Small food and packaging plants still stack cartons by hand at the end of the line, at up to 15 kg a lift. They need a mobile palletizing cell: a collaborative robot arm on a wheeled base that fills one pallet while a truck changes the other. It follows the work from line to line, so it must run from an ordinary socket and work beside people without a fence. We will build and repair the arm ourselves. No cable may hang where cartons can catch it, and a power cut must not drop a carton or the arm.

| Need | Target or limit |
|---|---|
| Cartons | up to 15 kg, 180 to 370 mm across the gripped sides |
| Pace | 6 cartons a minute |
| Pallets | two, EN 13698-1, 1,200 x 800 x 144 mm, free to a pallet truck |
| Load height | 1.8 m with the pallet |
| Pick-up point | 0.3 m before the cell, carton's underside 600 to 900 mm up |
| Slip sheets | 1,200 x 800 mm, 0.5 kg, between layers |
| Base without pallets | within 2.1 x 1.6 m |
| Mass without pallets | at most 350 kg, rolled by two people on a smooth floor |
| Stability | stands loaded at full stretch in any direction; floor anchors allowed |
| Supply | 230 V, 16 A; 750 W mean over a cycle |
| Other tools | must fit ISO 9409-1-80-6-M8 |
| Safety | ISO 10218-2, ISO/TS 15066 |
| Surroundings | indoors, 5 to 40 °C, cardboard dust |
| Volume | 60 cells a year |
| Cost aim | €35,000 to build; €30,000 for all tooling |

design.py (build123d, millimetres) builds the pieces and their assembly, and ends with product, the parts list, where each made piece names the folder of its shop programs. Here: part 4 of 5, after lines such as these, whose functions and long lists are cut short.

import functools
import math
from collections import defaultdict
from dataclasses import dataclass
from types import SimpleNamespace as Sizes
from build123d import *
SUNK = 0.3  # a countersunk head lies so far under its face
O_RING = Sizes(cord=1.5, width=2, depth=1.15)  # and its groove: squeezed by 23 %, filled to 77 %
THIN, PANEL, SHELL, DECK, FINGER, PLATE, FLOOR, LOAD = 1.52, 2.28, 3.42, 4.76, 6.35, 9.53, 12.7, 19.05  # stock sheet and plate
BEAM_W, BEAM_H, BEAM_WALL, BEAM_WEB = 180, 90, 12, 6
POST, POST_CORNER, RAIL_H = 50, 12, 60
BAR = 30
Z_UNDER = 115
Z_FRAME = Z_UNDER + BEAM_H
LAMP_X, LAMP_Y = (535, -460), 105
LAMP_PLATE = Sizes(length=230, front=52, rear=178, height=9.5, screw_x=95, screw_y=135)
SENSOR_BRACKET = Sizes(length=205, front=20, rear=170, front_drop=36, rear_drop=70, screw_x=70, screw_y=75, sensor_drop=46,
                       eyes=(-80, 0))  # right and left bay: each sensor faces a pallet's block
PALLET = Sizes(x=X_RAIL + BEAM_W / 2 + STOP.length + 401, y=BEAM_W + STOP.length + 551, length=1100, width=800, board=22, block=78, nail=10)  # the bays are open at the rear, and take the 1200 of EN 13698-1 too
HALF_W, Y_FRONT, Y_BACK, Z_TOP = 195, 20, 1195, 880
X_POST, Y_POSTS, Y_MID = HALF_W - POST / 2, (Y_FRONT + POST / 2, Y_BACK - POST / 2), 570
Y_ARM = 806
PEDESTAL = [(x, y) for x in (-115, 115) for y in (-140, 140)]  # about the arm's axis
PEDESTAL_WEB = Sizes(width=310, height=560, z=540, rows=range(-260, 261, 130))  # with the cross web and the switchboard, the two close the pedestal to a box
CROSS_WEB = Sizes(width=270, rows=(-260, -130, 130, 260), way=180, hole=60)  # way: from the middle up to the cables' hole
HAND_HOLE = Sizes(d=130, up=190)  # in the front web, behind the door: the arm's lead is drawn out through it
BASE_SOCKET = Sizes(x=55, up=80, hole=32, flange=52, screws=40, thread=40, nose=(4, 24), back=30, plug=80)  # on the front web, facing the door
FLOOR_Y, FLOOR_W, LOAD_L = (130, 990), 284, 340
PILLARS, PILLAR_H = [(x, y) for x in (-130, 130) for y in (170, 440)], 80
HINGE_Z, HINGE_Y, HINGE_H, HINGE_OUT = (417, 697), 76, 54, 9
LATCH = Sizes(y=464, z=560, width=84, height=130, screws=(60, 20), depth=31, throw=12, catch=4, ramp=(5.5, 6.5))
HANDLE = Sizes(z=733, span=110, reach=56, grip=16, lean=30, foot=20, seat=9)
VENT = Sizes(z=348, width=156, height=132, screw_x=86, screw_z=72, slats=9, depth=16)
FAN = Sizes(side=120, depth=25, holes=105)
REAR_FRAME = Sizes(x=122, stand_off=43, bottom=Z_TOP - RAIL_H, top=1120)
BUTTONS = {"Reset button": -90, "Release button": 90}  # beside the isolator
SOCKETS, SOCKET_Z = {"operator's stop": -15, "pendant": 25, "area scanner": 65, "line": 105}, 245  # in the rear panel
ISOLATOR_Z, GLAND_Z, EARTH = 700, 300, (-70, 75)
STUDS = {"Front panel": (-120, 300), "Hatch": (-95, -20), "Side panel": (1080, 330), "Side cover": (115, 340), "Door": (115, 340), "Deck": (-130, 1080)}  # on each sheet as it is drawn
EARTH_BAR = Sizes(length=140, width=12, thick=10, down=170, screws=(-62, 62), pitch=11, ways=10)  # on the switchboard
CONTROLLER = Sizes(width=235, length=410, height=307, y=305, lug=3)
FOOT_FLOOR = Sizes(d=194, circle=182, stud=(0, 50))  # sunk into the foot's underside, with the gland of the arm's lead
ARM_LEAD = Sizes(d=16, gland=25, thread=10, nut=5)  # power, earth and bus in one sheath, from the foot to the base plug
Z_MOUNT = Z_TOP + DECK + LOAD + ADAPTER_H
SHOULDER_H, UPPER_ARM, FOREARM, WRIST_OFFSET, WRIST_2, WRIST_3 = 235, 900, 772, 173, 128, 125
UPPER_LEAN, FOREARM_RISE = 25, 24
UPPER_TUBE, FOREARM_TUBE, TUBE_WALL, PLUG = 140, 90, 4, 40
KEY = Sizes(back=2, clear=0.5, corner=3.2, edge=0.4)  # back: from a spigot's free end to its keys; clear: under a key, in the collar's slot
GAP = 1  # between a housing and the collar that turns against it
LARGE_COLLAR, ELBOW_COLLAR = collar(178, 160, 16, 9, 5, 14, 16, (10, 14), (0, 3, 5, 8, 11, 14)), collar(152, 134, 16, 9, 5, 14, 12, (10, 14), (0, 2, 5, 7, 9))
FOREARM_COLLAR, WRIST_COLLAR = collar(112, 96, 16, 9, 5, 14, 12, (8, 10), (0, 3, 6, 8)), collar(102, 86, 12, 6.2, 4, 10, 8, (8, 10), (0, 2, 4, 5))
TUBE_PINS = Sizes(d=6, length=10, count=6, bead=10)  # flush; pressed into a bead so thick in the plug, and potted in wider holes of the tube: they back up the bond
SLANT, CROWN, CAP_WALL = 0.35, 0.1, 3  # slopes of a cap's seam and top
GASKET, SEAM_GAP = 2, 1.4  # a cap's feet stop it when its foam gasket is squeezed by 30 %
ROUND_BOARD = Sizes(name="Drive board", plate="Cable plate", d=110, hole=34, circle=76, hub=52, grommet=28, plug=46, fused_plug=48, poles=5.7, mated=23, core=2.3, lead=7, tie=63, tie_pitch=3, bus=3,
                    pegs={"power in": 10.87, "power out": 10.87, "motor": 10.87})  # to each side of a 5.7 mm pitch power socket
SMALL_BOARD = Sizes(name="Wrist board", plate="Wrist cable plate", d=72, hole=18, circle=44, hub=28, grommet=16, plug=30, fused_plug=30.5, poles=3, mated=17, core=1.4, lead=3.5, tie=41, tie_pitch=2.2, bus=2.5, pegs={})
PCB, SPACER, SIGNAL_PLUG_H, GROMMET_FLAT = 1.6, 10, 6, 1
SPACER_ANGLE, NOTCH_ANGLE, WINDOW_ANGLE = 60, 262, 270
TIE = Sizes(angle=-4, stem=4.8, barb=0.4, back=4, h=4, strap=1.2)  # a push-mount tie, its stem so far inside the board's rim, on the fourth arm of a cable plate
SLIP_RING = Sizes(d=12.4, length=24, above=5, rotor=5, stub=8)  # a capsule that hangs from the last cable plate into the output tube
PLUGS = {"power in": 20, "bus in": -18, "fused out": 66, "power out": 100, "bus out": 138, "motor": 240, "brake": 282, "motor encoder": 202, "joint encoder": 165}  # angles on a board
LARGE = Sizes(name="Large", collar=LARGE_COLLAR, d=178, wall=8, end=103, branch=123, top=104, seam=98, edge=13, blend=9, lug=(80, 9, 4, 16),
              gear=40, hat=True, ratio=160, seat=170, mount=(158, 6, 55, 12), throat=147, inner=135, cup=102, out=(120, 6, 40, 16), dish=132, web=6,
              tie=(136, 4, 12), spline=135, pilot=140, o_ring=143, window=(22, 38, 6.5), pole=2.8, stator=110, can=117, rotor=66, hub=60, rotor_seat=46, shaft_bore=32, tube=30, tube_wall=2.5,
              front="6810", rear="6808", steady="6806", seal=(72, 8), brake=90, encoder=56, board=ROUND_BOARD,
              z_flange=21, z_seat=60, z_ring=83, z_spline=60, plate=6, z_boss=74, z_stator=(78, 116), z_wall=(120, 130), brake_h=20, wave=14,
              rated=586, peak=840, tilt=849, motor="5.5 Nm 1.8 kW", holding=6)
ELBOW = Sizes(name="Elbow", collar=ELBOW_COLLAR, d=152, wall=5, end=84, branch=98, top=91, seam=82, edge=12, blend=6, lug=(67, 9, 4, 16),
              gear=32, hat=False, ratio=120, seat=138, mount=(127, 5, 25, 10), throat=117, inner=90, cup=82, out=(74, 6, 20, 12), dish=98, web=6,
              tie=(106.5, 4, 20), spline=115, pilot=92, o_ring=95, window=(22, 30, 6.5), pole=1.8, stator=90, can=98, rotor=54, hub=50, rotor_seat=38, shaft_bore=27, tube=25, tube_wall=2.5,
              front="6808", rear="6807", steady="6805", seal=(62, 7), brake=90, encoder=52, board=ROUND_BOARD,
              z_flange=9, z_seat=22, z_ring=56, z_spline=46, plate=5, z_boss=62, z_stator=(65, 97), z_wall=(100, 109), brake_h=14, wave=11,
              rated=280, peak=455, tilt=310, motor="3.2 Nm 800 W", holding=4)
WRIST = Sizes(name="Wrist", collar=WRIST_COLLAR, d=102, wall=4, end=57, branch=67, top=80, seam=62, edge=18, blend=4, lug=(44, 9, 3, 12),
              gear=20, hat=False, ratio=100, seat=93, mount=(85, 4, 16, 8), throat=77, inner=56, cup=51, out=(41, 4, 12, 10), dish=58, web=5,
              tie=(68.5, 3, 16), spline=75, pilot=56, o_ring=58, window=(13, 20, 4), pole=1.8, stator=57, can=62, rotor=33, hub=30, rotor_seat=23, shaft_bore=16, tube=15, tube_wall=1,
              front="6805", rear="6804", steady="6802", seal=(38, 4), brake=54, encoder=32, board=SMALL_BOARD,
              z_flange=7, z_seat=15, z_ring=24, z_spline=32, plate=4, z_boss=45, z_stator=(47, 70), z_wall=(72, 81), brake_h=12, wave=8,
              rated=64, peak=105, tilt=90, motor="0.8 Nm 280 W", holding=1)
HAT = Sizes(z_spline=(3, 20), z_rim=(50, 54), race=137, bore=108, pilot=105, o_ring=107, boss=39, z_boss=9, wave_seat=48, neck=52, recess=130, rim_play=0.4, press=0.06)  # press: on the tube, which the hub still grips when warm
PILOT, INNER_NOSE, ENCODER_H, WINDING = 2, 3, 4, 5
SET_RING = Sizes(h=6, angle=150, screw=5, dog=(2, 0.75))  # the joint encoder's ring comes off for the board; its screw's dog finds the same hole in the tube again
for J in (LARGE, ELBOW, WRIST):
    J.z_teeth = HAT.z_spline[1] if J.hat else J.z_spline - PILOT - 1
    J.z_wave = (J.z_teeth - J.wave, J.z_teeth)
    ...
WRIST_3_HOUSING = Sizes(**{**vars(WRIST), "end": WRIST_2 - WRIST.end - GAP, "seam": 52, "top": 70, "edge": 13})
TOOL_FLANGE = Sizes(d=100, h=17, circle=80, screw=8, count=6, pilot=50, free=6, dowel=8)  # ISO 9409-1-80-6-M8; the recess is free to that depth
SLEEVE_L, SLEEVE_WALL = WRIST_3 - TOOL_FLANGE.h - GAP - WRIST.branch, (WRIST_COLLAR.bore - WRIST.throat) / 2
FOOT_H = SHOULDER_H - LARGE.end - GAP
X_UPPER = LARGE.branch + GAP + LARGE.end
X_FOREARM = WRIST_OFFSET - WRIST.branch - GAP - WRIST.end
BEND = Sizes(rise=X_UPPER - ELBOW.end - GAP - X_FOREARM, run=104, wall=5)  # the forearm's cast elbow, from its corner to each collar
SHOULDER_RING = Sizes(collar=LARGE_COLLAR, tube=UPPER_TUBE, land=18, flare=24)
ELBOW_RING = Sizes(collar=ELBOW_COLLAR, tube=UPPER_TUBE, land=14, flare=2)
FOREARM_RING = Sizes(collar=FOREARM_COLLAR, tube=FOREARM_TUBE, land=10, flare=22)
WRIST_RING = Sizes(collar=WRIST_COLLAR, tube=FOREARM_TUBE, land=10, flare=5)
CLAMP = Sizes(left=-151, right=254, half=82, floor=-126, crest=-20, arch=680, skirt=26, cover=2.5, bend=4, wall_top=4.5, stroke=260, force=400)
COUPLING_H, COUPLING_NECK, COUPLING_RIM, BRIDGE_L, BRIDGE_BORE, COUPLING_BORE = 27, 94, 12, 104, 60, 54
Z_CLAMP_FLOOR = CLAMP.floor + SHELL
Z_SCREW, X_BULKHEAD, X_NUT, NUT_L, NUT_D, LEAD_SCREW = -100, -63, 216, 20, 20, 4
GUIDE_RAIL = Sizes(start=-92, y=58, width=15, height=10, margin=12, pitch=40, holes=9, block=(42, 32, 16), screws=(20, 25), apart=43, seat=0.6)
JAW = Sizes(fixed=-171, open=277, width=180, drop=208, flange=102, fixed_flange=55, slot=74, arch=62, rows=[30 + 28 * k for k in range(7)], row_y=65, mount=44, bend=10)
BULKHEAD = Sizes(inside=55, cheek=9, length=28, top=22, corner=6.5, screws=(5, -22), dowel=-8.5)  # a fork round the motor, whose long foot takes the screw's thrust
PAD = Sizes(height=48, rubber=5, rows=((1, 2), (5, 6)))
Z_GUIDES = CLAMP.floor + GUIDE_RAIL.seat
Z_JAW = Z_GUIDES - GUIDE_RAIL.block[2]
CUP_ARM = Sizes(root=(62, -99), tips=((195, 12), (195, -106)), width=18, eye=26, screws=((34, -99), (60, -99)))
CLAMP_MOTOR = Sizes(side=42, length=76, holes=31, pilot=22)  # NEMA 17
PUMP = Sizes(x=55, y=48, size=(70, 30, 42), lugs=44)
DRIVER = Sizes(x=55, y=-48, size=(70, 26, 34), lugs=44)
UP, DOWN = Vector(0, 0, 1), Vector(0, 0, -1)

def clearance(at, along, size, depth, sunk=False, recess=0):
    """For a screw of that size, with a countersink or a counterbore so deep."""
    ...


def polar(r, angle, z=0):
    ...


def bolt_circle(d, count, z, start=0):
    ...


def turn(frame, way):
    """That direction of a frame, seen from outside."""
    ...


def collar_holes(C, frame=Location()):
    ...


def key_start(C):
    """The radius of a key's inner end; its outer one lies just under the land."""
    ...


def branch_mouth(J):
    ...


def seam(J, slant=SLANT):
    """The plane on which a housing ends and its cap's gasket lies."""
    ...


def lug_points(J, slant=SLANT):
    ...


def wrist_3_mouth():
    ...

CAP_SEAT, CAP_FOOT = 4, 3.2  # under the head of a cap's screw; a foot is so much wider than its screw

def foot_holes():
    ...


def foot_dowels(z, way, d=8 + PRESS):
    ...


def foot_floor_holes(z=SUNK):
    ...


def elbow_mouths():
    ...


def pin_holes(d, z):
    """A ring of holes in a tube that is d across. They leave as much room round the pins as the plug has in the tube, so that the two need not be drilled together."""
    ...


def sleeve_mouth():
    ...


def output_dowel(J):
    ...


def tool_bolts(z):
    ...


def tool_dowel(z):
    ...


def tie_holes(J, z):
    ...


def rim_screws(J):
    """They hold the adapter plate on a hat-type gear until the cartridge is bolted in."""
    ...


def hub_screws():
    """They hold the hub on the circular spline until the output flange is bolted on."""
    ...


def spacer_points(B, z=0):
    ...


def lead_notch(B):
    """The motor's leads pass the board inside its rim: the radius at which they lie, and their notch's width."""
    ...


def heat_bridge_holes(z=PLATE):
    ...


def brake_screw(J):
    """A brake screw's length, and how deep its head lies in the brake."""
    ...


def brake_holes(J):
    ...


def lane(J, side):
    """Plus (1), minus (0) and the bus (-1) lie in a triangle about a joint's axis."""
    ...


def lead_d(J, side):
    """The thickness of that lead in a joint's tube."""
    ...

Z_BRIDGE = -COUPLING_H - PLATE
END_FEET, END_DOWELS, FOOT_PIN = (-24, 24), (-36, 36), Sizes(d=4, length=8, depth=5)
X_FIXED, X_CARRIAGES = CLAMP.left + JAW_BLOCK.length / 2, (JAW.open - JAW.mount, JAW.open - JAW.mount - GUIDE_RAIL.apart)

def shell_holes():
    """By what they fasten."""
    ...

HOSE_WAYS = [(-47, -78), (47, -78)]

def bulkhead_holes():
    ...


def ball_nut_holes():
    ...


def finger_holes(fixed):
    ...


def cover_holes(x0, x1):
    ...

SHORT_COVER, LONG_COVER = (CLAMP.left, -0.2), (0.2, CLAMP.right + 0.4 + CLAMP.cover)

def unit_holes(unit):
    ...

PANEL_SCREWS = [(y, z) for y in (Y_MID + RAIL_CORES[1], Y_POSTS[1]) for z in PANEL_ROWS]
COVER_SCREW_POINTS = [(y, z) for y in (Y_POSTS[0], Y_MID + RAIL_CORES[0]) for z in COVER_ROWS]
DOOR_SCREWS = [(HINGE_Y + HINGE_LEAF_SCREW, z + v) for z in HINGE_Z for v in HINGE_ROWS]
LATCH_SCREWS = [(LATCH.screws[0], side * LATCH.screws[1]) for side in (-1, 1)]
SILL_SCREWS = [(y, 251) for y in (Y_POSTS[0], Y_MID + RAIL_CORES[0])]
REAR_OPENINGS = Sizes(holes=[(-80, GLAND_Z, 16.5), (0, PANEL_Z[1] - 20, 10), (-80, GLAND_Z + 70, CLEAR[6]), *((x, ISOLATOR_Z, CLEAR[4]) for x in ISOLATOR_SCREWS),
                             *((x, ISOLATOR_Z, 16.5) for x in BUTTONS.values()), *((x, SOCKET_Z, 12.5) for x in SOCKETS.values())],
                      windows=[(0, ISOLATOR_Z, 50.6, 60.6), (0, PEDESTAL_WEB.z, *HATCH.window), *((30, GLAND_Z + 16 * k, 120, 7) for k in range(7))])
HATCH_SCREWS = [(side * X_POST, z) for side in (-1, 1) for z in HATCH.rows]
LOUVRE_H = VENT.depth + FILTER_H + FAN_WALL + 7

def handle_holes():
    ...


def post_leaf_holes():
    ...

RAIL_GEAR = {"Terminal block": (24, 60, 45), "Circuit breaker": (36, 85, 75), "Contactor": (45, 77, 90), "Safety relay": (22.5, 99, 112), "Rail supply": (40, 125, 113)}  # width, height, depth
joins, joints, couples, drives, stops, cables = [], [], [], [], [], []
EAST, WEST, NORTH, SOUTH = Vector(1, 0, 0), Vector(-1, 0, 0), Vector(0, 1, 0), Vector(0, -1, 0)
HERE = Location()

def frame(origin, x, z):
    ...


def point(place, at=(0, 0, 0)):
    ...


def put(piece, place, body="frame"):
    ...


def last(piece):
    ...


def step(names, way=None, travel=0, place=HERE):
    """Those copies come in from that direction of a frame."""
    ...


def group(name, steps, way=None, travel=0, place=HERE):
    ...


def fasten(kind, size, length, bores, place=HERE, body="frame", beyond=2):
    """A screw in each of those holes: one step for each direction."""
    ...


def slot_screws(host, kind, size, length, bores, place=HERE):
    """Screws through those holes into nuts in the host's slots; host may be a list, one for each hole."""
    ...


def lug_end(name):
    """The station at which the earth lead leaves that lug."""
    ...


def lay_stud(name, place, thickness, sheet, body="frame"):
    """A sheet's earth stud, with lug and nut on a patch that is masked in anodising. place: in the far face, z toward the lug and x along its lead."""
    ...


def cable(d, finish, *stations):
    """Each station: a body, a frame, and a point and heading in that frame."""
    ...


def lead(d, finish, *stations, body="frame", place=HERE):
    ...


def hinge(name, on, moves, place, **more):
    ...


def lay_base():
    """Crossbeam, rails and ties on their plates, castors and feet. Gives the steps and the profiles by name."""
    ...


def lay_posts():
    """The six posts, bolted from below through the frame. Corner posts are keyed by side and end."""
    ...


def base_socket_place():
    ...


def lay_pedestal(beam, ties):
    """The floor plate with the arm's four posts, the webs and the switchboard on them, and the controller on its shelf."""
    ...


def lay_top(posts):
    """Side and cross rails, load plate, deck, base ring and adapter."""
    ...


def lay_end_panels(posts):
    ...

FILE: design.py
def lay_sides(posts, middles):
    """Side sheets, hatch and handles; and the door, which is hung when the arm has been plugged in."""
    steps, outer = [], Plane.YZ.offset(HALF_W).location
    side_stud = lambda sheet, side, body="frame": lay_stud(sheet, frame((side * (HALF_W + PANEL), *STUDS[sheet.rpartition("-")[0]]), UP, WEST * side), PANEL, sheet, body)
    sheets = [("Side panel", 1, PANEL_SCREWS, [middles[1]] * 3 + [posts[1, 1].name] * 3), ("Side panel", -1, PANEL_SCREWS, [middles[-1]] * 3 + [posts[-1, 1].name] * 3),
              ("Side cover", -1, COVER_SCREW_POINTS, [posts[-1, 0].name] * 2 + [middles[-1]] * 2)]
    for piece, side, points, hosts in sheets:
        sheet = put(piece, outer if side > 0 else Plane.YZ.offset(-HALF_W - PANEL).location)
        steps += group(sheet + " with stud", [step(sheet), *side_stud(sheet, side)], EAST * side, 20)
        steps += slot_screws(hosts, "Button screw", 6, 10, [clearance((side * (HALF_W + PANEL), y, z), WEST * side, 6, PANEL) for y, z in points])
    for side in (1, -1):
        steps += [step(put("Sill", Plane.YZ.offset(HALF_W if side > 0 else -HALF_W - THIN).location), EAST * side, 20),
                  *slot_screws([posts[side, 0].name, middles[side]], "Button screw", 6, 10, [clearance((side * (HALF_W + THIN), y, z), WEST * side, 6, THIN) for y, z in SILL_SCREWS])]
    hatch = frame((0, Y_BACK, PEDESTAL_WEB.z), WEST, NORTH)
    bench = [step(put("Hatch", hatch)), *lay_stud("hatch", frame(point(hatch, (*STUDS["Hatch"], PANEL)), DOWN, SOUTH), PANEL, "Hatch-1")]
    steps += [*group("hatch", bench, NORTH, 20), *slot_screws([posts[1, 1].name] * 2 + [posts[-1, 1].name] * 2, "Button screw", 6, 10, [clearance((x, z, PANEL), DOWN, 6, PANEL) for x, z in HATCH_SCREWS], hatch)]
    latch, pins = outer * Pos(LATCH.y, LATCH.z, PANEL), [Pos(HALF_W + HINGE_OUT, HINGE_Y, z) for z in HINGE_Z]
    door = [step(put("Door", outer, "door")), *side_stud("Door-1", 1, "door"), step([put("Latch case", latch, "door"), put("Latch bolt", latch, "latch")], WEST, 15),
            *fasten("Button screw", 3, 6, [clearance((x, y, 0), DOWN, 3, PANEL) for x, y in LATCH_SCREWS], latch, "door")]
    door += [step([put("Post leaf", pin), put("Door leaf", pin, "door")], EAST, 15) for pin in pins]
    door += fasten("Button screw", 5, 8, [clearance((y, z, 0), UP, 5, PANEL) for y, z in DOOR_SCREWS], outer, "door")
    door = [{"group": "door", "steps": door}, {"put": ["@door"], "path": [[0, -8, 0], [60, 0, 0]]}]
    for pin in pins:
        door += slot_screws(posts[1, 0].name, "Countersunk screw", 6, 12, post_leaf_holes(), pin)
    hinge("door", "frame", "door", pins[0], range=[-110, 0], after={"latch": -LATCH.throw}, holds_by=["Latch bolt-1", middles[1]])
    joints.append({"name": "latch", "type": "slide", "on": "door", "moves": "latch", "at": latch.position, "axis": NORTH, "range": [-LATCH.throw, 0], "holds_by": ["Latch bolt-1", "Latch case-1"]})
    stops.extend([{"joint": "door", "at": 0, "between": ["Door-1", middles[1]]}, *({"joint": "latch", "at": at, "between": ["Latch bolt-1", "Latch case-1"]} for at in (-LATCH.throw, 0))])
    for (side, end), post in posts.items():
        place = frame((side * X_POST, (Y_FRONT, Y_BACK)[end], HANDLE.z), UP * side * (-1, 1)[end], (SOUTH, NORTH)[end])
        steps += [step(put("Handle", place), UP, 10, place), *slot_screws(post.name, "Cap screw", 6, 16, handle_holes(), place)]
    return steps, door


def lay_bearing(name, place, inner_body, outer_body):
    return [put(f"Bearing {name} inner ring", place, inner_body), put(f"Bearing {name} outer ring", place, outer_body)]


def lay_gear(J, place, out, case_body, out_body, spin):
    """The gear with its output tube, which is pressed in while an anvil reaches the back of its seat. Gives the steps, the wave generator, the part that this drives, and the tube."""
    N = J.name + " "
    outer, inner, wave = put(N + "outer race", place, case_body), put(N + "inner race", out, out_body), put(N + "wave generator", place, spin)
    still, driven = (N + part for part in (("flexspline", "circular spline") if J.hat else ("circular spline", "flexspline")))
    still, driven = put(still, place, case_body), put(driven, out, out_body)
    gear, tube = step([outer, still, inner, driven, wave]), put(N + "output tube", place * Pos(0, 0, -INNER_NOSE), out_body)
    pressing = step(tube, DOWN, J.tube_l + 5, place)
    if not J.hat:
        joins.append([tube, inner, "press"])
        return [gear, pressing], wave, driven, tube
    seal, hub = put("Hub O-ring", out * Pos(0, 0, HAT.z_spline[0] + O_RING.depth / 2), out_body), put("Output hub", out, out_body)
    joins.append([tube, hub, "press"])
    steps = [gear, step(seal, DOWN, 5, out), *group(hub + " with tube", [step(hub), pressing], DOWN, J.tube_l + 5, out)]
    return steps + fasten("Countersunk screw", 4, 12, hub_screws(), out, out_body), wave, driven, tube


def lay_cable_plate(J, axis, place, case_body, out_body):
    """With the grommet that grips the harness; in the last joint, which turns with every carton, with a slip ring instead. place: the plate's underside."""
    B, slips = J.board, out_body == "tool"
    holder, eye = put(B.plate, place, case_body), put("Slip ring grommet" if slips else ("Elbow cable plate" if J is ELBOW else B.plate) + " grommet", place, case_body)
    steps = [step(holder), step(eye, UP, 6, place)]
    joins.append([eye, holder, "press"])
    if slips:
        seat = place * Pos(0, 0, SLIP_RING.above)
        capsule, core, driver = put("Slip ring", seat, case_body), put("Slip ring rotor", seat, out_body), put("Drive collar", seat, out_body)
        steps += [step([capsule, core], UP, 40, place), step(driver, DOWN, 10, place)]
        joins.extend([[capsule, eye, "press"], [driver, core, "press"], [driver, last(J.name + " output tube"), "press"]])
    return group(axis + " cable plate", steps, UP, 40 if slips else 10, place)


def lay_cartridge(J, axis, place, out, case_body, out_body, case_leads, limits, speed):
    """One joint's gear, motor, brake, encoders and board. place: the case's frame at the housing's output end; out: the same frame as the output has turned.
    case_leads: the case is the nearer link. Gives the steps that build it on the bench."""
    N, B, spin = J.name + " ", J.board, axis + " rotor"
    up = lambda names, travel=J.z_plate: step(names, UP, travel, place)
    down = lambda names, travel: step(names, DOWN, travel, place)
    at = lambda z: place * Pos(0, 0, z)
    gear, wave, driven, tube = lay_gear(J, place, out, case_body, out_body, spin)
    face_seal = put(N + "O-ring", at(J.z_gear - O_RING.depth / 2), case_body)
    shaft, steady = put(N + "rotor shaft", place, spin), lay_bearing(J.steady, at(J.z_steady), out_body, spin)
    front_plate, seal, front = put(N + "adapter plate", place, case_body), put(N + "shaft seal", at(J.z_seal), case_body), lay_bearing(J.front, at(J.z_front), spin, case_body)
    magnets, carrier, coils, rear = put(N + "rotor", place, spin), put(N + "stator carrier", place, case_body), put(N + "stator", place, case_body), lay_bearing(J.rear, at(J.z_rear), spin, case_body)
    holding = [put(N + "brake", place, case_body), put(N + "brake disc", place, spin)]
    ring_place, sideways = at(J.z_reader - 1 - SET_RING.h), polar(1, SET_RING.angle)
    fast, slow = put(N + "motor encoder ring", at(J.z_encoder), spin), put(N + "joint encoder ring", ring_place, out_body)
    grub = put("Dog screw", ring_place * Plane(sideways * (J.stem / 2 + SET_RING.screw - SET_RING.dog[1]) + UP * SET_RING.h / 2, z_dir=sideways).location, out_body)
    spacers = lambda z: up([put("Board spacer", place * Pos(p), case_body) for p in spacer_points(B, z)], 10)
    clip, cooling = put(N + "retaining ring", at(J.z_boss), spin), []
    if B is ROUND_BOARD:
        bridge, pad = put("Heat bridge", at(J.z_brake), case_body), put("Gap pad", at(J.z_brake + PLATE), case_body)
        cooling = [up(bridge, 40), *fasten("Countersunk screw", 3, 14, heat_bridge_holes(), at(J.z_brake), case_body), up(pad, 30)]
        joins.append([pad, bridge, "glue"])
    # The motor is built on its shaft, whose end stands on the anvil while the bearings are pressed on, and then goes onto the gear whole.
    motor = [step(shaft), down(steady, 20), *group(axis + " adapter plate", [step(front_plate), down(seal, 12), up(front, 12)], UP, J.z_plate, place),
             {"put": [clip], "in_place": "wound"}, up(magnets), *group(axis + " stator", [step(carrier), down(rear, J.z_wall[1]), down(coils, J.z_wall[1])], UP, J.z_plate, place)]
    steps = [*gear, up(face_seal), *group(axis + " motor", motor, UP, J.z_plate, place),
             *fasten("Countersunk screw", 3, 14, rim_screws(J) if J.hat else [], place, case_body),
             *fasten("Cap screw", *J.tie[1:], tie_holes(J, J.z_spline + J.plate), place, case_body), up(holding),
             *fasten("Cap screw", 3, brake_screw(J)[0], brake_holes(J)[:3], place, case_body), up(put(N + "motor read head", at(J.z_brake), case_body), 40), spacers(J.z_brake + PCB), up(fast, 40), *cooling,
             up(put(B.name, at(J.z_board), case_body), 30), spacers(J.z_board + PCB), up(slow, 15), step(grub, sideways, 13, place), up(put(B.name + " read head", at(J.z_reader), case_body), 10),
             *lay_cable_plate(J, axis, at(J.z_plate), case_body, out_body),
             *fasten("Cap screw", 3, 8, [clearance(p, DOWN, 3, THIN) for p in spacer_points(B, J.z_plate + THIN)], place, case_body)]
    # glue is retaining compound, each hub against a shoulder
    joins.extend([[wave, shaft, "glue"], [steady[1], shaft, "press"], [steady[0], tube, "press"], [seal, front_plate, "press"], [front[1], front_plate, "press"],
                  [front[0], shaft, "press"], [magnets, shaft, "glue"], [coils, carrier, "glue"], [rear[1], carrier, "press"], [rear[0], shaft, "press"], [holding[1], shaft, "glue"],
                  [fast, shaft, "glue"]])
    hinge(axis, *((case_body, out_body) if case_leads else (out_body, case_body)), place, range=limits)
    hinge(spin, case_body, spin, at(J.z_front))
    couples.append({"follows": spin, "drive": axis, "ratio": J.turns if case_leads else -J.turns, "between": [wave, driven], "unit": True})
    drives.append({"joint": axis, "by": [coils, magnets], "rated": J.rated, "peak": J.peak, "speed": speed, "brake": True})
    wire_cartridge(J, place, case_body)
    return steps


def plug(J, name):
    return polar(J.board.fused_plug if name == "fused out" else J.board.plug, PLUGS[name], J.z_board + PCB + 1)


def plug_top(J, name):
    """The height at which a lead leaves that plug."""
    return J.z_board + PCB + (SMALL_BOARD.mated if name == "fused out" else J.board.mated if name in ("power in", "power out", "motor") else SIGNAL_PLUG_H)


def arch(start, end, z, d):
    """Stations of a lead that rises at start, turns over above the height z, and goes down to end."""
    span = Vector(end.X - start.X, end.Y - start.Y)
    start, top = Vector(start.X, start.Y, z), Vector(end.X, end.Y, z)
    return [(start, UP), ((start + top) / 2 + UP * 3 * d, span), (top, DOWN), (end, DOWN)]


def wire_cartridge(J, place, body):
    """The motor's three phases and its thermistor's pair, up through the carrier's window and the board's notch, and the leads of brake and encoders, each to its plug on the board.
    All lie inside the housing's throat, which the wired cartridge passes."""
    B, top = J.board, J.z_board + PCB
    a, outside, winding = PLUGS["motor"], B.d / 2 + 1.2, J.stator / 2 - 5.5
    notch = polar(lead_notch(B)[0], NOTCH_ANGLE, top)
    for k, (name, d, shift) in enumerate([("motor", B.core, -B.poles), ("motor", B.core, 0), ("motor", B.core, B.poles), ("brake", 1, 0)]):
        start = notch + polar((B.lead - d) / 2, NOTCH_ANGLE + 90 * (k + 1))
        aside = polar((1.5 - k) * (B.core + 0.4), WINDOW_ANGLE + 90)
        root, free = polar(winding, WINDOW_ANGLE, J.z_stator[1]) + aside, polar(max(winding, (J.brake + B.core) / 2 + 0.6), WINDOW_ANGLE, J.z_wall[1]) + aside
        lead(d, "black rubber", (root, free - root), (free, free - root), (start + DOWN * 4, UP), (start, UP), *arch(start, plug(J, name) + polar(shift, a + 90), plug_top(J, name), d), body=body, place=place)
    for name, r, z, swing, finish in (("brake", J.brake / 2, J.z_brake - 4, 12, "red rubber"), ("motor encoder", B.circle / 2 + 4.5, J.z_brake + PCB / 2, -14, "grey rubber")):
        angle = PLUGS[name] + swing
        lead(1.5, finish, (polar(r, angle, z), polar(1, angle)), (polar(outside, angle, top - 2), UP), *arch(polar(outside, angle), plug(J, name), plug_top(J, name), 1.5), body=body, place=place)
    a = PLUGS["joint encoder"] - 10
    lead(1, "white plastic", (polar(B.hub / 2, a, J.z_reader + PCB / 2), polar(1, a)), (plug(J, "joint encoder"), DOWN), body=body, place=place)


def lay_module(J, axis, place, out, case_body, out_body, case_leads, limits, speed):
    """A housing with its cartridge and output flange. place: the housing's frame; out: the mouth of the collar that the output goes into."""
    inner, out = place * Pos(0, 0, -J.end), out * Pos(0, 0, GAP)
    steps = [step(put(J.name + " housing", place, case_body)), *fit_cartridge(J, axis, inner, out, case_body, out_body, case_leads, limits, speed, J.name + " output flange", J.name + " cable bush")]
    steps += [*lay_keys(J.collar, out * Pos(0, 0, -GAP), out_body, last(J.name + " output flange")), step(lay_tie(J, inner, case_body), UP, 15, inner)]
    return Sizes(J=J, name=axis + " module", steps=steps, place=place, inner=inner, out=out, body=case_body, out_body=out_body)


def fit_cartridge(J, axis, inner, out, case_body, out_body, case_leads, limits, speed, flange, liner):
    circle, size, length, count = J.mount
    steps = group(axis + " cartridge", lay_cartridge(J, axis, inner, out, case_body, out_body, case_leads, limits, speed), DOWN, J.z_plate + 15, inner)
    steps += fasten("Cap screw", size, length, [clearance(p, UP, size, 0) for p in bolt_circle(circle, count, J.z_flange, 180 / count)], inner, case_body)
    pin = put("Dowel 4x20" if J.hat else "Dowel 4x12", out * Pos(output_dowel(J)) * Pos(0, 0, -5.5), out_body)
    joins.append([pin, last(J.name + (" circular spline" if J.hat else " inner race")), "press"])
    dish, liner = put(flange, out, out_body), put(liner, out * Pos(0, 0, -INNER_NOSE - J.web) * Rot(X=180), out_body)
    joins.append([liner, dish, "press"])
    steps += [step(pin, DOWN, 22, out), step(dish, DOWN, 15, out), step(liner, DOWN, 20, out)]
    return steps + fasten("Cap screw", *J.out[1:3], [clearance(p, UP, J.out[1], 0) for p in bolt_circle(J.out[0], J.out[3], -INNER_NOSE - J.web)], out, out_body)


def lay_tie(J, place, body):
    """It stands out beyond the throat, and so is pushed in with the harness, when the cartridge is in its housing."""
    tie = put(J.board.plate + " tie", place * Rot(Z=TIE.angle) * Pos(0, 0, J.z_plate + THIN), body)
    joins.append([tie, last(J.board.plate), "snap"])
    return tie


def lay_pins(size, seats, body, host, potted_in=None):
    """Dowels of that diameter and length, each pressed in at a point and along a way."""
    pins = [(put("Dowel {}x{}".format(*size), Plane(at, z_dir=way).location, body), way) for at, way in seats]
    joins.extend([pin, other, kind] for pin, _ in pins for other, kind in ((host, "press"), (potted_in, "glue")) if other)
    return [step(pin, -way, size[1] + 2) for pin, way in pins]


def lay_keys(C, place, body, spigot):
    keys = [put("Key {0}x{0}x{1}".format(*C.key), place * Rot(Z=a) * Pos(key_start(C), 0, KEY.back - C.depth), body) for a in C.key_angles]
    joins.extend([key, spigot, "glue"] for key in keys)
    return [step(keys, DOWN, C.depth, place)]


def couple_up(C, place, body, sleeve, host):
    """A collar's radial screws, and the band that is stretched over them."""
    steps, name = fasten("Countersunk screw", C.screw, C.length, collar_holes(C), place, body, 22), put(sleeve, place, body)
    joins.append([name, host, "press"])
    return [*steps, {"put": [name], "in_place": "opened"}]


def lay_cap(J, name, place, body, slant=SLANT):
    base = seam(J, slant)
    steps = [step(put(name + " gasket", place * base.location, body), base.z_dir, 70, place), step(put(name + " cap", place, body), base.z_dir, 70, place)]
    seats = [clearance(p + base.z_dir * (SEAM_GAP + CAP_SEAT), -base.z_dir, J.lug[2], CAP_SEAT) for p in lug_points(J, slant)]
    return steps + fasten("Cap screw", J.lug[2], J.lug[3] - 2 if J.lug[2] == 3 else 12, seats, place, body)


def lay_link(name, tube, ends, body):
    """A tube with a ring bonded and pinned into each end. ends: (piece, sizes, the mouth that it goes into)."""
    _, R, start = ends[0]
    pipe = put(tube, start * Pos(0, 0, R.land + R.flare), body)
    steps = [step(pipe)]
    for piece, R, place in ends:
        plug_ring, holes = put(piece, place, body), pin_holes(R.tube, R.land + R.flare + PLUG / 2)
        joins.append([plug_ring, pipe, "glue"])  # two-part epoxy on etched and primed faces, cured in a fixture that centres both rings and clocks them by their key seats; then the pins go in
        seats = [(point(place, b.at + b.along * 0.1), turn(place, b.along)) for b in holes]
        steps += [step(plug_ring, DOWN, PLUG + 5, place), *lay_pins((TUBE_PINS.d, TUBE_PINS.length), seats, body, plug_ring, pipe), *lay_keys(R.collar, place, body, plug_ring)]
    return group(name, steps, UP, 30, start)


def lay_foot(place):
    """The foot with its floor. The arm's lead hangs from the gland, and goes down through adapter and load plate plug first as the foot is set down."""
    floor = place * Pos(0, 0, SUNK)
    bench = [step(put("Foot floor", floor)), *lay_stud("foot", floor * Pos(*FOOT_FLOOR.stud), SHELL, "Foot floor-1"), step(put("Foot gland", floor * Rot(X=180)), DOWN, 15),
             step(put("Foot gland nut", floor * Pos(0, 0, SHELL)), UP, 15)]
    return group("arm's foot", [step(put("Foot", place)), *group("foot's floor", bench, DOWN, 25), *fasten("Countersunk screw", 4, 12, foot_floor_holes(), place)], UP, 50)


def lay_arm():
    """Gives the steps, and the frame of the tool flange's face."""
    along, ahead = Vector(0, math.sin(math.radians(UPPER_LEAN)), math.cos(math.radians(UPPER_LEAN))), Vector(0, -math.cos(math.radians(FOREARM_RISE)), math.sin(math.radians(FOREARM_RISE)))
    foot, shoulder = Pos(0, Y_ARM, Z_MOUNT), Vector(0, Y_ARM, Z_MOUNT + SHOULDER_H)
    elbow = shoulder + along * UPPER_ARM
    wrist = elbow + ahead * FOREARM
    tip = wrist + EAST * WRIST_OFFSET + SOUTH * WRIST_2
    h1, h2, h3 = Pos(shoulder), frame(shoulder + EAST * X_UPPER, along, EAST), frame(elbow + EAST * X_UPPER, -along, EAST)
    bend, h4, h5, h6 = frame(elbow + EAST * X_FOREARM, ahead, EAST), frame(wrist + EAST * X_FOREARM, -ahead, WEST), frame(wrist + EAST * WRIST_OFFSET, WEST, NORTH), frame(tip, DOWN, SOUTH)
    neck, b1, b2, b3, b4, b5, b6 = foot * Pos(0, 0, FOOT_H), *(h * branch_mouth(J) for h, J in zip((h1, h2, h3, h4, h5, h6), (LARGE, LARGE, ELBOW, WRIST, WRIST, WRIST)))
    (e1, e2), side6 = (bend * m for m in elbow_mouths()), h6 * wrist_3_mouth()
    # No joint has a stop: each range is a limit of the controller, which also keeps the arm off itself and off the cabinet.
    full, bent = [-360, 360], 180 - FOREARM_RISE - (90 - UPPER_LEAN)
    m1 = lay_module(LARGE, "base", h1, neck, "shoulder", "frame", False, full, 120)
    m2 = lay_module(LARGE, "shoulder", h2, b1, "upper arm", "shoulder", False, [UPPER_LEAN - 175, UPPER_LEAN + 175], 120)
    m3 = lay_module(ELBOW, "elbow", h3, e1, "upper arm", "forearm", True, [-175 - bent, 175 - bent], 120)
    m4 = lay_module(WRIST, "wrist 1", h4, b5, "forearm", "wrist 1", True, full, 120)
    m5 = lay_module(WRIST, "wrist 2", h5, side6, "wrist 1", "wrist 2", True, full, 265)
    sleeve = b6 * sleeve_mouth().inverse()
    flange = Pos(tip + DOWN * (WRIST.branch + SLEEVE_L))
    inner = frame(sleeve.position, turn(side6, UP), turn(sleeve, UP))  # the cartridge's tie faces the second wrist joint
    m6 = Sizes(J=WRIST, inner=inner, out=flange, body="wrist 2", out_body="tool",
               steps=[step(put("Gear sleeve", sleeve, "wrist 2")), *fit_cartridge(WRIST, "wrist 3", inner, flange, "wrist 2", "tool", True, full, 265, "Tool flange", "Flange socket"),
                      *lay_keys(WRIST_COLLAR, b6, "wrist 2", "Gear sleeve-1")])
    pins = [put("Dowel 8x20", foot * Pos(b.at) * Pos(0, 0, -10.5)) for b in foot_dowels(0, UP)]
    joins.extend([[pin, "Adapter-1", "press"] for pin in pins])
    steps = [step(pins, UP, 15), *lay_foot(foot), *fasten("Cap screw", 10, 35, foot_holes(), foot)]
    steps.append({"put": [put("Base plug", base_socket_place())], "path": [SOUTH * 30, UP * 80, SOUTH * 150, EAST * 300]})  # through the doorway and over the controller
    steps += group(m1.name, m1.steps, UP, 30, neck) + couple_up(LARGE_COLLAR, neck, "frame", "Large band", "Foot-1")
    steps += group(m2.name, m2.steps, UP, 30, b1) + couple_up(LARGE_COLLAR, b1, "shoulder", "Large band", "Large housing-1")
    steps += lay_link("upper link", "Upper arm tube", [("Shoulder ring", SHOULDER_RING, b2), ("Elbow ring", ELBOW_RING, b3)], "upper arm")
    steps += couple_up(LARGE_COLLAR, b2, "upper arm", "Wide shoulder band", "Large housing-2")
    steps += group(m3.name, m3.steps, DOWN, 30, b3) + couple_up(ELBOW_COLLAR, b3, "upper arm", "Wide elbow band", "Elbow housing-1")
    steps += [step(put("Forearm elbow", bend, "forearm"), DOWN, 30, e1), *couple_up(ELBOW_COLLAR, e1, "forearm", "Elbow band", "Forearm elbow-1")]
    steps += lay_link("forearm link", "Forearm tube", [("Forearm ring", FOREARM_RING, e2), ("Wrist ring", WRIST_RING, b4)], "forearm")
    steps += couple_up(FOREARM_COLLAR, e2, "forearm", "Wide forearm band", "Forearm elbow-1")
    steps += group(m4.name, m4.steps, DOWN, 30, b4) + couple_up(WRIST_COLLAR, b4, "forearm", "Wide wrist band", "Wrist housing-1")
    steps += group(m5.name, m5.steps, DOWN, 30, b5) + couple_up(WRIST_COLLAR, b5, "wrist 1", "Wrist band", "Wrist housing-2")
    steps += [step(put("Third wrist housing", h6, "wrist 2"), DOWN, 30, side6), *couple_up(WRIST_COLLAR, side6, "wrist 2", "Wrist band", "Third wrist housing-1")]
    steps += group("wrist 3 module", m6.steps, UP, 100, b6) + couple_up(WRIST_COLLAR, b6, "wrist 2", "White wrist band", "Third wrist housing-1")
    steps.append({"put": [lay_tie(WRIST, inner, "wrist 2")], "path": [turn(inner, UP * 12), turn(inner, WEST * 110)]})
    for m in (m1, m2, m3, m4, m5):
        steps += lay_cap(m.J, m.J.name, m.place, m.body)
    steps += lay_cap(WRIST_3_HOUSING, "Third wrist", h6, "wrist 2", 0)
    wire_arm(foot, bend, m1, m2, m3, m4, m5, m6)
    return steps, Pos(tip + DOWN * WRIST_3)


def pole(J, name, side):
    """Where that lead meets its plug: plus on the outer row, minus on the inner one."""
    return plug(J, name) + polar({1: 0.5, 0: -0.5, -1: 0}[side] * (SMALL_BOARD if name == "fused out" else J.board).poles, PLUGS[name])


def through_tube(m, name, d, side):
    """From outside the output flange, up the output tube, through the grommet and over to that plug."""
    J, at = m.J, lane(m.J, side)
    z = max(plug_top(J, name), J.z_plate + SLIP_RING.above)
    return [(m.out_body, m.inner, at + DOWN * (GAP + J.collar.depth), UP), *((m.body, m.inner, *station) for station in arch(at, pole(J, name, side), z, d))]


def through_tie(m, name, d, side, z_out):
    """From that plug over the board's edge, and down through the harness tie to the height z_out."""
    J = m.J
    at = polar(J.board.tie, TIE.angle) + polar(-side * J.board.tie_pitch, TIE.angle + 90)
    down = [*arch(at, pole(J, name, side), max(plug_top(J, name), J.z_plate + THIN + TIE.h), d)[::-1], (at + UP * z_out, UP)]
    return [(m.body, m.inner, at, -way) for at, way in down]


def through_branch(m, name, d, side):
    """From that plug through the harness tie, down beside the motor and out through the branch."""
    J = m.J
    return [*through_tie(m, name, d, side, J.end + 16), (m.body, m.inner, (J.branch - J.collar.depth + 2, -side * J.board.tie_pitch - 2, J.end), EAST)]


def backward(stations):
    return [(body, place, at, -Vector(way)) for body, place, at, way in stations[::-1]]

def wire_arm(foot, bend, m1, m2, m3, m4, m5, m6):
    """Plus, minus and the bus, from the foot's gland from board to board to the tool flange, and on to the clamp's driver. 
    Where a lead twists, it is gripped at both ends: by the gland, a cable plate's grommet or a harness tie."""
    for kind, side, finish in (("power", 1, "red rubber"), ("power", 0, "blue rubber"), ("bus", -1, "#6a4a9a rubber")):
        a, b, fused, large, small = kind + " in", kind + " out", "fused out" if kind == "power" else "bus out", lead_d(LARGE, side), lead_d(WRIST, side)
        short = lambda stations: stations[:-1]
        cable(large, finish, ("frame", foot, lane(LARGE, side) + UP * ARM_LEAD.thread, UP), *through_tube(m1, b, large, side))
        cable(large, finish, *short(through_branch(m1, a, large, side)), *through_tube(m2, b, large, side))
        cable(large, finish, *through_branch(m2, a, large, side), *backward(through_branch(m3, a, large, side)))
        cable(small, finish, *backward(through_tube(m3, fused, small, side)), ("forearm", bend, (BEND.run, side * 5, 0), EAST), *backward(through_branch(m4, a, small, side)))
        cable(small, finish, *backward(through_tube(m4, b, small, side)), *backward(short(through_branch(m5, a, small, side))))
        cable(small, finish, *backward(through_tube(m5, b, small, side)), *backward(through_tie(m6, a, small, side, WRIST.z_plate)))
        top, at = WRIST.z_plate + SLIP_RING.above, lane(WRIST, side)
        lead(small, finish, (at + UP * (top - 1), UP), *arch(at, pole(WRIST, fused, side), max(plug_top(WRIST, fused), top), small), body="wrist 2", place=m6.inner)
        lead(small, finish, (at * 0.6 + UP * (top - SLIP_RING.length - SLIP_RING.stub), DOWN), (at + DOWN * (INNER_NOSE + WRIST.web), DOWN), body="tool", place=m6.inner)
        lead(small, finish, ((0, side * 3, -4), DOWN), ((0, side * 3, Z_BRIDGE - 2), DOWN), ((DRIVER.x - 30 + side * 5, DRIVER.y / 2, Z_BRIDGE - 22), (0.8, -1, -0.3)),
             ((DRIVER.x + side * 10, DRIVER.y, Z_CLAMP_FLOOR + DRIVER.size[2]), DOWN), body="tool", place=m6.out * Pos(0, 0, -GAP - TOOL_FLANGE.h))
    lead(2.8, "green-yellow rubber", lug_end("foot")[2:], (point(foot, (34, 20, 45)), WEST + SOUTH), (point(foot, (3, 3, ARM_LEAD.thread)), DOWN))


def lay_clamp(G):
    """G: the tool flange's face."""
    T, F, S, holes = "tool", "finger", "clamp screw", shell_holes()
    across = lambda x: G * Plane.YZ.offset(x).location
    screws = lambda kind, size, length, bores, place=G, body=T: fasten(kind, size, length, bores, place, body)
    bridge, pin, collar_ring = G * Pos(0, 0, Z_BRIDGE), put("Dowel 8x20", G * Pos(tool_dowel(-10.5)), T), put("Coupling ring", G, T)
    head = [step(put("Coupling", G, T)), step(pin, UP, 15), step(put("Clamp plug", G, T), UP, 15), step(put("Tool socket", G * frame((TOOL_FLANGE.d / 2, 0, -COUPLING_RIM / 2), UP, EAST), T), EAST, 12), step(collar_ring, DOWN, 20)]
    joins.extend([[pin, "Coupling-1", "press"], [collar_ring, "Coupling-1", "press"], ["Clamp plug-1", "Coupling-1", "press"]])
    steps = [*group("coupling", head, DOWN, 20), step(put("Bridge", bridge, T), DOWN, 10), *screws("Cap screw", 8, 50, [clearance(p, UP, 8, PLATE) for p in tool_bolts(Z_BRIDGE)])]
    body = [step(put("Clamp shell", G, T))]
    for side in (1, -1):
        rail = G * Pos(0, side * GUIDE_RAIL.y, Z_GUIDES)
        body += [step(put("Guide rail", rail, T), DOWN, 10), step([put("Carriage", rail * Pos(X=x), F) for x in X_CARRIAGES], EAST, 100)]
        body.append(step(put("Jaw block", G * Pos(X_FIXED, side * GUIDE_RAIL.y, CLAMP.floor), T), DOWN, 10))
    body += screws("Button screw", 4, 8, holes["rails"]) + screws("Cap screw", 5, 12, holes["blocks"])
    nut_block = across(X_NUT)
    pins = lambda bores, host: lay_pins((FOOT_PIN.d, FOOT_PIN.length), [(point(G, b.at + UP * (SHELL + FOOT_PIN.depth - FOOT_PIN.length)), UP) for b in bores], T, host)
    motor, ball_nut, journal = (across(x) * Pos(0, Z_SCREW, 0) for x in (X_BULKHEAD, X_NUT, CLAMP.right - PLATE))
    actuator, steady = [put("Clamp motor", motor, T), put("Ball screw", motor, S), put("Ball nut", ball_nut, F)], lay_bearing("698", journal, S, T)
    joins.append([steady[0], "Ball screw-1", "press"])
    body += [step(put("Motor bulkhead", G, T), UP, 110), *pins(holes["dowels"][:2], "Motor bulkhead-1"), *screws("Button screw", 4, 12, holes["bulkhead"]), step(put("Nut block", nut_block, F), UP, 110),
             *group("screw with bearing", [step(actuator), step(steady, EAST, 10)], UP, 110),
             *screws("Cap screw", 3, 14, bulkhead_holes()[:4]), *screws("Cap screw", 3, 10, ball_nut_holes(), ball_nut, F)]
    for piece, unit in (("Vacuum pump", PUMP), ("Clamp driver", DRIVER)):
        place = G * Pos(unit.x, unit.y, Z_CLAMP_FLOOR)
        body += [step(put(piece, place, T), UP, 110), *screws("Cap screw", 3, 6, unit_holes(unit), place)]
    end = put("Bearing end plate", across(CLAMP.right - PLATE), T)
    body += [step(end, EAST, 20), *pins(holes["dowels"][2:], end), step(put("Cup end plate", across(CLAMP.left), T), WEST, 20),
             *screws("Button screw", 4, 12, holes["end feet"]), *screws("Countersunk screw", 3, 12, holes["end sides"])]
    for side in (1, -1):
        arm = G * frame((CLAMP.left - FINGER if side > 0 else CLAMP.left, 0, 0), NORTH * side, EAST * side)
        body += [step(put("Cup arm", arm, T), WEST, 10), *screws("Button screw", 5, 12, [clearance((CLAMP.left - FINGER, side * y, z), EAST, 5, FINGER) for y, z in CUP_ARM.screws]),
                 step([put("Suction cup", G * frame((CLAMP.left - FINGER, side * y, z), UP, WEST), T) for y, z in CUP_ARM.tips], WEST, 25)]
    for piece, owner, place, screw in (("Fixed finger", T, G * Pos(JAW.fixed, 0, Z_JAW) * Rot(Z=180), (4, 12)), ("Finger", F, G * Pos(JAW.open, 0, Z_JAW), (3, 10))):
        finger, pads = [step(put(piece, place, owner))], finger_holes(owner == T)["pads"]
        for rows in PAD.rows:
            seat = place * frame((-FINGER, 0, -sum(JAW.rows[k] for k in rows) / 2), NORTH, WEST)
            backing, rubber = put("Pad plate", seat, owner), put("Pad", seat * Pos(0, 0, DECK), owner)
            joins.append([rubber, backing, "glue"])
            finger += [step(backing, UP, 10, seat), *screws("Countersunk screw", 4, 10, [b for k in rows for b in pads[2 * k:2 * k + 2]], place, owner), step(rubber, UP, 10, seat)]
        body += group(piece.lower() + " with pads", finger, DOWN, 10) + screws("Cap screw", *screw, finger_holes(owner == T)["mount"], place, owner)
    body += screws("Cap screw", 4, 16, finger_holes(False)["nut"], place, F)
    steps += group("clamp body", body, DOWN, 60) + screws("Countersunk screw", 4, 12, holes["bridge"])
    for piece, span, way in (("Short cover", SHORT_COVER, WEST), ("Long cover", LONG_COVER, EAST)):
        steps += [step(put(piece, G, T), way, 270), *screws("Button screw", 3, 6, cover_holes(*span))]
    joints.append({"name": "clamp", "type": "slide", "on": T, "moves": F, "at": point(G, (sum(X_CARRIAGES) / 2, 0, Z_JAW)), "axis": EAST, "range": [-CLAMP.stroke, 0]})
    hinge(S, T, S, motor)
    couples.append({"follows": S, "drive": "clamp", "ratio": -360 / LEAD_SCREW, "between": ["Ball screw-1", "Ball nut-1"], "unit": True})
    drives.append({"joint": "clamp", "by": ["Clamp motor-1", "Ball screw-1"], "rated": CLAMP.force, "peak": CLAMP.force, "speed": 180, "brake": True})  # the driver closes with 140 N at most, and gives the full force only at the carton's own width
    wire_clamp(G)
    return steps


def wire_clamp(G):
    """Driver to motor and pump; hoses from the pump along the arms to the cups."""
    z = Z_CLAMP_FLOOR
    run = lambda d, finish, *stations: lead(d, finish, *stations, body="tool", place=G)
    run(4, "black rubber", ((DRIVER.x - DRIVER.size[0] / 2, DRIVER.y, z + 20), WEST), ((X_BULKHEAD - BULKHEAD.length, DRIVER.y + 4, z + 20), WEST), ((X_BULKHEAD - 50, -CLAMP_MOTOR.side / 2, z + 20), NORTH))
    run(3, "black rubber", ((DRIVER.x + 25, DRIVER.y, z + DRIVER.size[2]), UP), ((DRIVER.x + 25, 0, z + 62), NORTH), ((PUMP.x + 25, PUMP.y, z + PUMP.size[2]), DOWN))
    run(2.5, "black rubber", ((TOOL_FLANGE.d / 2 - 7, 0, -COUPLING_RIM / 2), WEST), ((14, 0, -COUPLING_RIM / 2), WEST), ((6, 0, -COUPLING_RIM / 2 - 9), DOWN), ((6, 0, Z_BRIDGE - 2), DOWN),
        ((DRIVER.x - 32, DRIVER.y / 2, Z_BRIDGE - 22), (0.4, -1, -0.3)), ((DRIVER.x - 22, DRIVER.y, z + DRIVER.size[2]), DOWN))
    for (y, high), side in zip(HOSE_WAYS, (-1, 1)):
        for k, (u, v) in enumerate(CUP_ARM.tips):
            shift, out = 2.2 * (1 - 2 * k), Vector(0, side * (u - CUP_ARM.root[0]), v - CUP_ARM.root[1]).normalized()
            middle = Vector(CLAMP.left - FINGER - 3, side * (CLAMP.half + 22), CUP_ARM.root[1] + (v - CUP_ARM.root[1]) * 0.32)
            run(4, "#3c96d2 plastic", ((PUMP.x - PUMP.size[0] / 2, PUMP.y + 5 * side, z + 32 + shift), WEST), ((X_BULKHEAD + 22, (PUMP.y + 3 * y) / 4, high + 12 + shift), (-1, 0.6 * min(side, 0), 0)), ((X_BULKHEAD - 30, y, high + 6 + shift), WEST), ((CLAMP.left + PLATE + 4, y, high + shift), WEST),
                ((CLAMP.left - 4, y, high + shift), WEST), ((CLAMP.left - 22, side * 76, (high + middle.Z) / 2 + shift), out), (middle + out * 15 + EAST.cross(out) * side * 14 + EAST * 5, out + EAST / 2),
                (Vector(CLAMP.left + 28, side * u, v) - out * 22, out), ((CLAMP.left - FINGER + 14, side * u, v), WEST))


def wire_cabinet(gear):
    """Mains to the controller and the 24 V supply; 48 V through the contactors to the base socket, and the arm's lead; the stop circuit; earth; sockets, fan, lamps and sensors."""
    def terminal(name, top, x=0):
        return point(gear[name], (x, (1 if top else -1) * RAIL_GEAR[name.rpartition("-")[0]][1] / 2, 24))
    def link(d, finish, a, b, top):
        way, (start, end) = UP if top else DOWN, (terminal(name, top, x) for name, x in (a, b))
        lead(d, finish, (start, way), ((start + end) / 2 + way * (22 + (end - start).length / 4), end - start), (end, -way))
    back, z_case = CONTROLLER.y + CONTROLLER.length / 2, Z_FRAME + FLOOR + PILLAR_H + PANEL
    x, z = -REAR_OPENINGS.holes[0][0], GLAND_Z
    lead(8, "black rubber", ((x, Y_BACK + 130, 4), SOUTH), ((x, Y_BACK + 85, 150), UP), ((x, Y_BACK + 28, z), SOUTH), ((x, Y_BACK - 20, z), SOUTH), (terminal("Terminal block-1", False), UP))
    lead(6, "brown rubber", (terminal("Terminal block-1", True), UP), ((50, Y_BACK - 110, ISOLATOR_Z + 70), (-1, 1, 0)), ((0, Y_BACK - 35, ISOLATOR_Z + 30), DOWN))
    lead(6, "brown rubber", ((0, Y_BACK - 35, ISOLATOR_Z - 30), DOWN), ((20, Y_BACK - 50, PEDESTAL_WEB.z - 40), DOWN), ((40, Y_BACK - 110, PEDESTAL_WEB.z - 100), SOUTH), (terminal("Circuit breaker-1", False), UP))
    for d, finish, a, b, top in ((5, "brown rubber", ("Circuit breaker-1", 8), ("Rail supply-1", 8), True), (7, "red rubber", ("Contactor-1", -14), ("Contactor-2", -2), False),
                                 (3, "blue rubber", ("Rail supply-1", 8), ("Safety relay-1", -6), False), (3, "blue rubber", ("Safety relay-1", 0), ("Contactor-1", 14), False),
                                 (3, "blue rubber", ("Safety relay-1", -8), ("Contactor-2", 14), False)):
        link(d, finish, a, b, top)
    y_board, y_web = (Y_ARM + side * (PEDESTAL[-1][1] + POST / 2) for side in (1, -1))
    z_hole, z_hand, socket = PEDESTAL_WEB.z + CROSS_WEB.way, PEDESTAL_WEB.z + HAND_HOLE.up, base_socket_place()
    through_web = lambda y, x, dz=0: [((x, y + 10, z_hole + dz), SOUTH), ((x, y - 10, z_hole + dz), SOUTH)]
    to_case = lambda x, dz=0: [*through_web(y_web, x - 20, dz), ((2 * x - 40, (y_web + back) / 2, z_hole - 80 + dz), DOWN), ((2 * x - 40, back, z_case + 260 + dz), SOUTH)]
    behind_socket = lambda x, dz: point(socket, (x, dz, -BASE_SOCKET.back))
    for d, finish, name, u, x, dz in ((8, "black rubber", "Circuit breaker-1", -8, 17, 0), (7, "red rubber", "Contactor-1", 0, 6, -12), (4, "grey rubber", "Safety relay-1", -6, -16, 0)):
        lead(d, finish, (terminal(name, True, u), UP), *through_web(y_board, x, dz), *to_case(x, dz))
    lead(7, "red rubber", (terminal("Contactor-2", True), UP), *through_web(y_board, -5, 12), (behind_socket(6, -5), SOUTH))
    lead(3, "orange rubber", (terminal("Safety relay-1", True, 3), UP), *through_web(y_board, -14, -12), (behind_socket(-7, -7), SOUTH))
    lead(12, "black rubber", (behind_socket(0, 7), NORTH), ((BASE_SOCKET.x / 2, y_web + 85, z_hole - 40), (-0.5, 0, 1)), *to_case(-4, 12))
    plug_end, z_over = point(socket, (0, 0, BASE_SOCKET.plug)), z_hand + 20
    lead(ARM_LEAD.d, "black rubber", ((0, Y_ARM, Z_MOUNT + ARM_LEAD.thread), DOWN), ((0, Y_ARM, Z_TOP - LOAD - 10), DOWN), ((20, y_web + 50, z_over), SOUTH), ((24, plug_end.Y + 10, z_over), SOUTH),
         ((40, plug_end.Y - 62, (z_over + plug_end.Z) / 2), DOWN), (plug_end, NORTH))
    for x, u in zip(BUTTONS.values(), (0, -3)):
        lead(3, "grey rubber", ((-x, Y_BACK - 30, ISOLATOR_Z), SOUTH), ((-x / 2 - 20, Y_BACK - 130, ISOLATOR_Z - 10), SOUTH), (terminal("Safety relay-1", True, u), DOWN))
    F, y_stop, z_way = REAR_FRAME, Y_BACK + REAR_FRAME.stand_off + BAR + 9, REAR_OPENINGS.holes[1][1]
    lead(5, "grey rubber", ((34, y_stop, F.top - BAR / 2), EAST), ((F.x - 40, y_stop, F.top - BAR / 2), EAST), ((F.x - 14, y_stop - 5, F.top - 45), DOWN), ((F.x - 14, y_stop - 5, F.bottom + 10), DOWN),
         ((F.x / 2, y_stop - 25, z_way), WEST), ((0, Y_BACK + 10, z_way), SOUTH), ((0, Y_BACK - 20, z_way), SOUTH), (terminal("Safety relay-1", True, 6), DOWN))
    z_low, z_void = Z_FRAME + FLOOR + 14, Z_UNDER + BEAM_H / 2
    low_run = lambda x: [((x, 200, z_low), NORTH), ((x, y_board + 10, z_low), NORTH), ((x - 30, y_board + 60, z_low + 120), UP)]
    for k, x in enumerate(SOCKETS.values()):
        start, u = ((-x, Y_BACK - 18, SOCKET_Z), SOUTH), 50 - 15 * k
        ends = ([((u, y_board + 30, z_low), SOUTH), ((u, y_web - 10, z_low), SOUTH), ((u, (y_web + back) / 2, z_case - 10), UP), ((u, back, z_case + 50), SOUTH)] if k
                else [((-40, y_board + 90, z_low + 120), UP), (terminal("Safety relay-1", False, 6), UP)])
        lead(5, "grey rubber", start, *ends)
    lead(3, "black rubber", ((-30, Y_FRONT + PANEL + LOUVRE_H + 12, VENT.z - FAN.side / 2), DOWN), *low_run(-40), (terminal("Rail supply-1", False, -8), UP))
    z_bar, y_gear = PEDESTAL_WEB.z - EARTH_BAR.down, y_board + 110
    from_front = lambda x: [*low_run(x)[:2], ((0.8 * x, y_board + 70, (z_low + z_bar) / 2), UP)]
    from_door = lambda side: [((side * 160, 100, STUDS["Door"][1] + 50), WEST * side), ((side * 120, 84, z_case), DOWN), *from_front(side * 75)]
    from_side = lambda side: [((side * 150, y_gear - 10, z_bar + 20), WEST * side)]
    earths = [("deck", [((STUDS["Deck"][0], y_gear - 55, Z_TOP - 45), DOWN), ((STUDS["Deck"][0], y_gear - 30, z_bar + 60), DOWN)]), ("Side panel-2", from_side(-1)),
              ("front panel", [((-105, 75, z_low + 6), NORTH), *from_front(-84)]), ("Side cover-1", from_door(-1)), ("crossbeam", [((EARTH[0], FLOOR_Y[0] - 2, z_low - 3), (0, 1, 0.4)), *from_front(EARTH[0] + 10)]),
              ("Door-1", from_door(1)), ("hatch", [((80, Y_BACK - 35, PEDESTAL_WEB.z - 85), (0, -1, -1)), ((30, y_gear + 20, z_bar - 70), SOUTH)]),  # with slack, to lay the hatch aside
              ("rear panel", [((70, Y_BACK - 60, z_bar + 50), SOUTH)]), ("Side panel-1", from_side(1))]
    way = lambda k: (((k - (EARTH_BAR.ways - 1) / 2) * EARTH_BAR.pitch, y_board + PANEL + EARTH_BAR.thick, z_bar), SOUTH)
    for k, (name, between) in enumerate(earths):
        cable(4, "green-yellow rubber", lug_end(name), *(("frame", HERE, *station) for station in (*between, way(k))))
    lead(4, "green-yellow rubber", (terminal("Terminal block-1", False, -7), DOWN), ((70, y_board + 55, z_bar + 40), DOWN), way(len(earths)))
    for x, u in zip(LAMP_X, SENSOR_BRACKET.eyes):
        side = math.copysign(1, x)
        home = [((side * 90, LAMP_Y + 6, z_void), WEST * side), ((side * 20, LAMP_Y, Z_FRAME - BEAM_WALL - 3), UP), ((side * 20, LAMP_Y, Z_FRAME + 3), UP), ((side * 20, LAMP_Y - 14, z_case - 30), (0, -0.2, 1)), ((side * 20, back - CONTROLLER.length - 13, z_case + 10), UP),
                ((side * 20, back - CONTROLLER.length, z_case + 35), NORTH)]
        lead(3, "black rubber", ((x, LAMP_Y, Z_FRAME + LAMP_PLATE.height + 10), DOWN), ((x, LAMP_Y, Z_FRAME - BEAM_WALL - 3), DOWN), ((x - side * 40, LAMP_Y + 6, z_void), WEST * side), *home)
        S = SENSOR_BRACKET
        lead(3, "black rubber", ((x + u, S.rear - 40, Z_UNDER - S.sensor_drop), SOUTH), ((x + 60, LAMP_Y, Z_UNDER - 24), EAST), ((x + 105, LAMP_Y, Z_UNDER - 24), EAST), ((x + 120, LAMP_Y, Z_UNDER - 3), UP),
             ((x + 120, LAMP_Y, Z_UNDER + BEAM_WALL + 3), UP), ((x + 120 - side * 35, LAMP_Y + 12, z_void), WEST * side), *home)


def lay_cell():
    """Places every copy, and gives the order of assembly."""
    base, beam, ties = lay_base()
    uprights, posts, middles = lay_posts()
    pedestal, gear = lay_pedestal(beam, ties)
    plates = next(k for k, s in enumerate(base) if s.get("put") == ["Castor plate-1"])
    steps = base[:plates] + uprights + base[plates:] + lay_end_panels(posts) + pedestal + lay_top(posts)
    sides, door = lay_sides(posts, middles)
    arm, flange = lay_arm()
    wire_cabinet(gear)
    return steps + sides + arm + door + lay_clamp(flange) + [step([put("Pallet", Pos(side * PALLET.x, PALLET.y, 0)) for side in (1, -1)], NORTH, 1300)]


# ======================================================================== What each piece is made of
ANODISED, BRIGHT, WHITE, BLUE, BLACK, ZINC = "aluminium", "polished aluminium", "#eef0f2 paint", "#343c9e rubber", "black plastic", "zinc steel"
GASKET_FOAM = "#c4c8cc foam"  # closed-cell EPDM
BAR_ALLOY, PROFILE_ALLOY, SHEET_ALLOY, CAST_ALLOY, STEEL = "aluminium 6061-T6", "aluminium 6063-T6", "aluminium 5052-H32", "aluminium A356", "mild steel S235"
# The castings are used as cast. At a drive's peak torque a collar's keys press on their slots with 35 MPa at most, and on their seats with 115.
# Every cap screw in arm and clamp is alloy steel 10.9 or better, set with medium threadlocker


def made(material, finish, *names):
    return {name: {"folder": name.lower().replace(" ", "_"), "material": material, "finish": finish} for name in names}


def bought(what, finish, material=None, grams=None, tapped_holes=None):
    more = {"material": material, "grams": grams, "threads": tapped_holes}
    return {"bought": what, "finish": finish, **{key: value for key, value in more.items() if value}}


def o_ring_piece(bore):
    return bought(f"ORING {bore}x{O_RING.cord}", "black rubber", "rubber NBR")


def grommet_piece(B, what="split grommet that grips three leads"):
    return bought(f"{what}, for a {B.grommet} mm hole with two flats", "black rubber", "rubber EPDM")
